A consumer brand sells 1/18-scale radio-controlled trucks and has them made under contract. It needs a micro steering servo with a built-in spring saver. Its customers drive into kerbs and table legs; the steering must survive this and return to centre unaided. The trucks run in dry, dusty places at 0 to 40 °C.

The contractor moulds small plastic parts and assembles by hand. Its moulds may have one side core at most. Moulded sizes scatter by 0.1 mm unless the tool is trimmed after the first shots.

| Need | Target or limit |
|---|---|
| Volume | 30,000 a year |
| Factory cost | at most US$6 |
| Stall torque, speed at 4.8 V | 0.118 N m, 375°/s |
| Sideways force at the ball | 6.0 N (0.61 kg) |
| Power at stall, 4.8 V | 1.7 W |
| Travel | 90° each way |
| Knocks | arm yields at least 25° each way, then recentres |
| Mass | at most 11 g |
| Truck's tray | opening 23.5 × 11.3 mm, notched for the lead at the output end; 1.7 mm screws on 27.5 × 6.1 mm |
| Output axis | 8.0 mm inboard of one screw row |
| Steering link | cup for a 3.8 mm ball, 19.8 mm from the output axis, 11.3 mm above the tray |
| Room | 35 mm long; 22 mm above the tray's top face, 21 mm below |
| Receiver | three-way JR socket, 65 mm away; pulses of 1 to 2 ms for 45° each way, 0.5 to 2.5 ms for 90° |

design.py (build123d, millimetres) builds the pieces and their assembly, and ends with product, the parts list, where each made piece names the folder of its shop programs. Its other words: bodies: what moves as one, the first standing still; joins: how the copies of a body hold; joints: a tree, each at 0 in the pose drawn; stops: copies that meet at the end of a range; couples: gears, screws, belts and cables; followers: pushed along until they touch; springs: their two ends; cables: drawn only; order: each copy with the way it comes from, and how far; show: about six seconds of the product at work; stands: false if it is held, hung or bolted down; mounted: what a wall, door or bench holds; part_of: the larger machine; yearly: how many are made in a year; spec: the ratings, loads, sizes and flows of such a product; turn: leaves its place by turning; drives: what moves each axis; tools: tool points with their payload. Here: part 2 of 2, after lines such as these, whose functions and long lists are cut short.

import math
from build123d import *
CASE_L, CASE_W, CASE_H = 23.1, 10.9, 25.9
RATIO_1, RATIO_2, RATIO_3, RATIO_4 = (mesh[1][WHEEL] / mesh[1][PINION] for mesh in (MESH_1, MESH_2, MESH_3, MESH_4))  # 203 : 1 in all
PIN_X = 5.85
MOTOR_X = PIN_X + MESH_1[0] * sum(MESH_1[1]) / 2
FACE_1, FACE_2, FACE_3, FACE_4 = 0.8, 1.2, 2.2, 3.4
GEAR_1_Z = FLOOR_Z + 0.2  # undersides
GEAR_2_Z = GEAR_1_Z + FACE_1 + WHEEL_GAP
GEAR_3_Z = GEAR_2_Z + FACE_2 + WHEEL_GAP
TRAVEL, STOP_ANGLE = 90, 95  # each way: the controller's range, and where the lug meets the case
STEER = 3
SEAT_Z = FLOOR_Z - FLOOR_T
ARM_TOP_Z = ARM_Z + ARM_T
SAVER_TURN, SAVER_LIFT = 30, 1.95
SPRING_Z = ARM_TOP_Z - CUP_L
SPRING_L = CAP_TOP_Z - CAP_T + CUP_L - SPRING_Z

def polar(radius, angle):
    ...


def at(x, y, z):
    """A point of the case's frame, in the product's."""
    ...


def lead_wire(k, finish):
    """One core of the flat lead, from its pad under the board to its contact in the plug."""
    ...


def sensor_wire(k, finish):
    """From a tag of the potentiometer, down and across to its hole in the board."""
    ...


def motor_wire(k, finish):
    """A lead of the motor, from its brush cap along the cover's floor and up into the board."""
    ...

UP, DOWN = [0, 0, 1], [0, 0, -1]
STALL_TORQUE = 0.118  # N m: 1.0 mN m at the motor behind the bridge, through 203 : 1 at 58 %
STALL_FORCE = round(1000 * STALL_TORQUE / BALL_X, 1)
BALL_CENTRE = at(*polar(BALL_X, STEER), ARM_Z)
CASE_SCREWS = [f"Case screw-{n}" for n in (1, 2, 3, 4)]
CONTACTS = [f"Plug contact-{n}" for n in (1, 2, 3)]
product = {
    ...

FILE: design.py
    # Teeth, shafts, journal and cam are greased; the grease is no piece
    "joints": [
        {"name": "steer", "type": "hinge", "on": "case", "moves": "output", "at": at(0, 0, CASE_H), "axis": UP, "range": [-TRAVEL - STEER, TRAVEL - STEER]},
        {"name": "saver", "type": "turn-slide", "on": "output", "moves": "arm", "at": at(0, 0, ARM_TOP_Z), "axis": UP, "range": {"turn": [-SAVER_TURN, SAVER_TURN], "slide": [0, SAVER_LIFT]}},
        {"name": "third gear", "type": "hinge", "on": "case", "moves": "third gear", "at": at(PIN_X, 0, GEAR_3_Z + FACE_3), "axis": UP},
        # The second gear runs on the potentiometer's shaft, which turns with the output; its angle is counted from the case
        {"name": "second gear", "type": "hinge", "on": "case", "moves": "second gear", "at": at(0, 0, GEAR_2_Z + FACE_2), "axis": UP},
        {"name": "first gear", "type": "hinge", "on": "case", "moves": "first gear", "at": at(PIN_X, 0, GEAR_1_Z + FACE_1), "axis": UP},
        {"name": "rotor", "type": "hinge", "on": "case", "moves": "rotor", "at": at(MOTOR_X, 0, SEAT_Z), "axis": UP},
    ],
    "couples": [
        {"follows": "third gear", "drive": "steer", "ratio": -RATIO_4, "between": ["Third gear-1", "Output gear-1"]},
        {"follows": "second gear", "drive": "third gear", "ratio": -RATIO_3, "between": ["Second gear-1", "Third gear-1"]},
        {"follows": "first gear", "drive": "second gear", "ratio": -RATIO_2, "between": ["First gear-1", "Second gear-1"]},
        {"follows": "rotor", "drive": "first gear", "ratio": -RATIO_1, "between": ["Motor pinion-1", "First gear-1"]},
    ],
    "stops": [{"joint": "saver.slide", "at": SAVER_LIFT, "between": ["Saver arm-1", "Saver cap-1"]}],
    "followers": [{"joint": "saver.slide", "between": ["Saver arm-1", "Saver hub-1"], "toward": -1}],
    "springs": [{"copy": "Saver spring-1", "from": ["arm", at(0, 0, SPRING_Z)], "to": ["output", at(0, 0, SPRING_Z + SPRING_L)]}],
    "drives": [{"joint": "steer", "by": ["Motor-1", "Motor rotor-1"], "rated": STALL_TORQUE, "peak": STALL_TORQUE, "speed": 375, "brake": False}],
    "tools": [{"on": "Ball stud-1", "at": BALL_CENTRE, "payload_kg": round(STALL_FORCE / 9.81, 2)}],
    # Supply: one rail, 4.8 to 6 V and 0.35 to 0.45 A at stall, from the receiver through the plug and the red and brown cores to the board.
    # Logic: 3.3 V from the regulator U2, for the controller U1, the low switches' gates and the potentiometer.
    # Command: the orange core takes the receiver's pulses to U1, 1 to 2 ms for 45 degrees each way and 0.5 to 2.5 ms for 90;
    # without pulses the motor is not driven.
    # Motor: H-bridge Q1 to Q4 (0.7 A), through the motor's red and blue leads, whose colours give its polarity.
    # Potentiometer: ground, U1's position input and 3.3 V, through the three thin wires.
    "cables": [
        lead_wire(-1, "#f06a1e plastic"), lead_wire(0, "#c8202a plastic"), lead_wire(1, "#3d2a22 plastic"),
        sensor_wire(-1, "green plastic"), sensor_wire(0, "yellow plastic"), sensor_wire(1, "red plastic"),
        motor_wire(0, "red plastic"), motor_wire(1, "blue plastic"),
    ],
    "order": [
        {"put": ["Middle case-1"]},
        {"group": "motor", "steps": [{"put": ["Motor-1", "Motor rotor-1"]}, {"put": ["Motor pinion-1"], "from": UP, "travel": 4}]},
        {"put": ["@motor"], "from": DOWN, "travel": 18},
        {"put": ["Potentiometer-1", "Potentiometer shaft-1"], "from": DOWN, "travel": 22},
        {"put": ["Gear pin-1"], "from": UP, "travel": 8},
        {"put": ["First gear-1"], "from": UP, "travel": 12},
        {"put": ["Second gear-1"], "from": UP, "travel": 12},
        {"put": ["Third gear-1"], "from": UP, "travel": 10},
        {"put": ["Output gear-1"], "from": UP, "travel": 10},  # pressed on while an anvil backs the potentiometer from below
        {"put": ["Top case-1"], "from": UP, "travel": 14},
        {"put": ["Control board-1"], "from": DOWN, "travel": 6},  # onto its pegs; the five thin wires are soldered here
        {"put": ["Plug-1", *CONTACTS], "from": UP, "travel": 10},  # it comes crimped on the lead, which is soldered to the board here
        {"put": ["Bottom cover-1"], "from": DOWN, "travel": 14},
        {"put": CASE_SCREWS, "from": DOWN, "travel": 24},
        {"put": ["Saver hub-1"], "from": UP, "travel": 6},
        {"group": "arm", "steps": [{"put": ["Saver arm-1"]}, {"put": ["Ball stud-1"], "from": [*polar(1, STEER), 0], "travel": 6}]},
        {"put": ["@arm"], "from": UP, "travel": 10},
        {"put": ["Saver spring-1"], "from": UP, "travel": 8},
        {"put": ["Saver cap-1"], "from": UP, "travel": 8},
        {"put": ["Saver screw-1"], "from": UP, "travel": 15},
        {"put": ["Label-1"], "from": [1, 0, 0], "travel": 8},
    ],
    "show": [
        {"move": {"steer": 55}, "seconds": 1.0},
        {"move": {"steer": -82}, "seconds": 1.8},
        {"move": {"steer": 0}, "seconds": 1.0},
        {"move": {"saver.turn": 25}, "seconds": 0.7},
        {"move": {"saver.turn": -25}, "seconds": 1.0},
        {"move": {"saver.turn": 0}, "seconds": 0.5},
    ],
    "stands": False,
    "mounted": ["Top case-1"],
    "part_of": "1/18-scale radio-controlled truck",
    "spec": {"grams": 9.1, "volts": 4.8, "watts": 1.7,
             "loads": [{"joint": "steer", "newton_metres": STALL_TORQUE},
                       {"on": "Ball stud-1", "newtons": STALL_FORCE, "way": [*polar(1, STEER + 90), 0], "at": BALL_CENTRE}]},
}
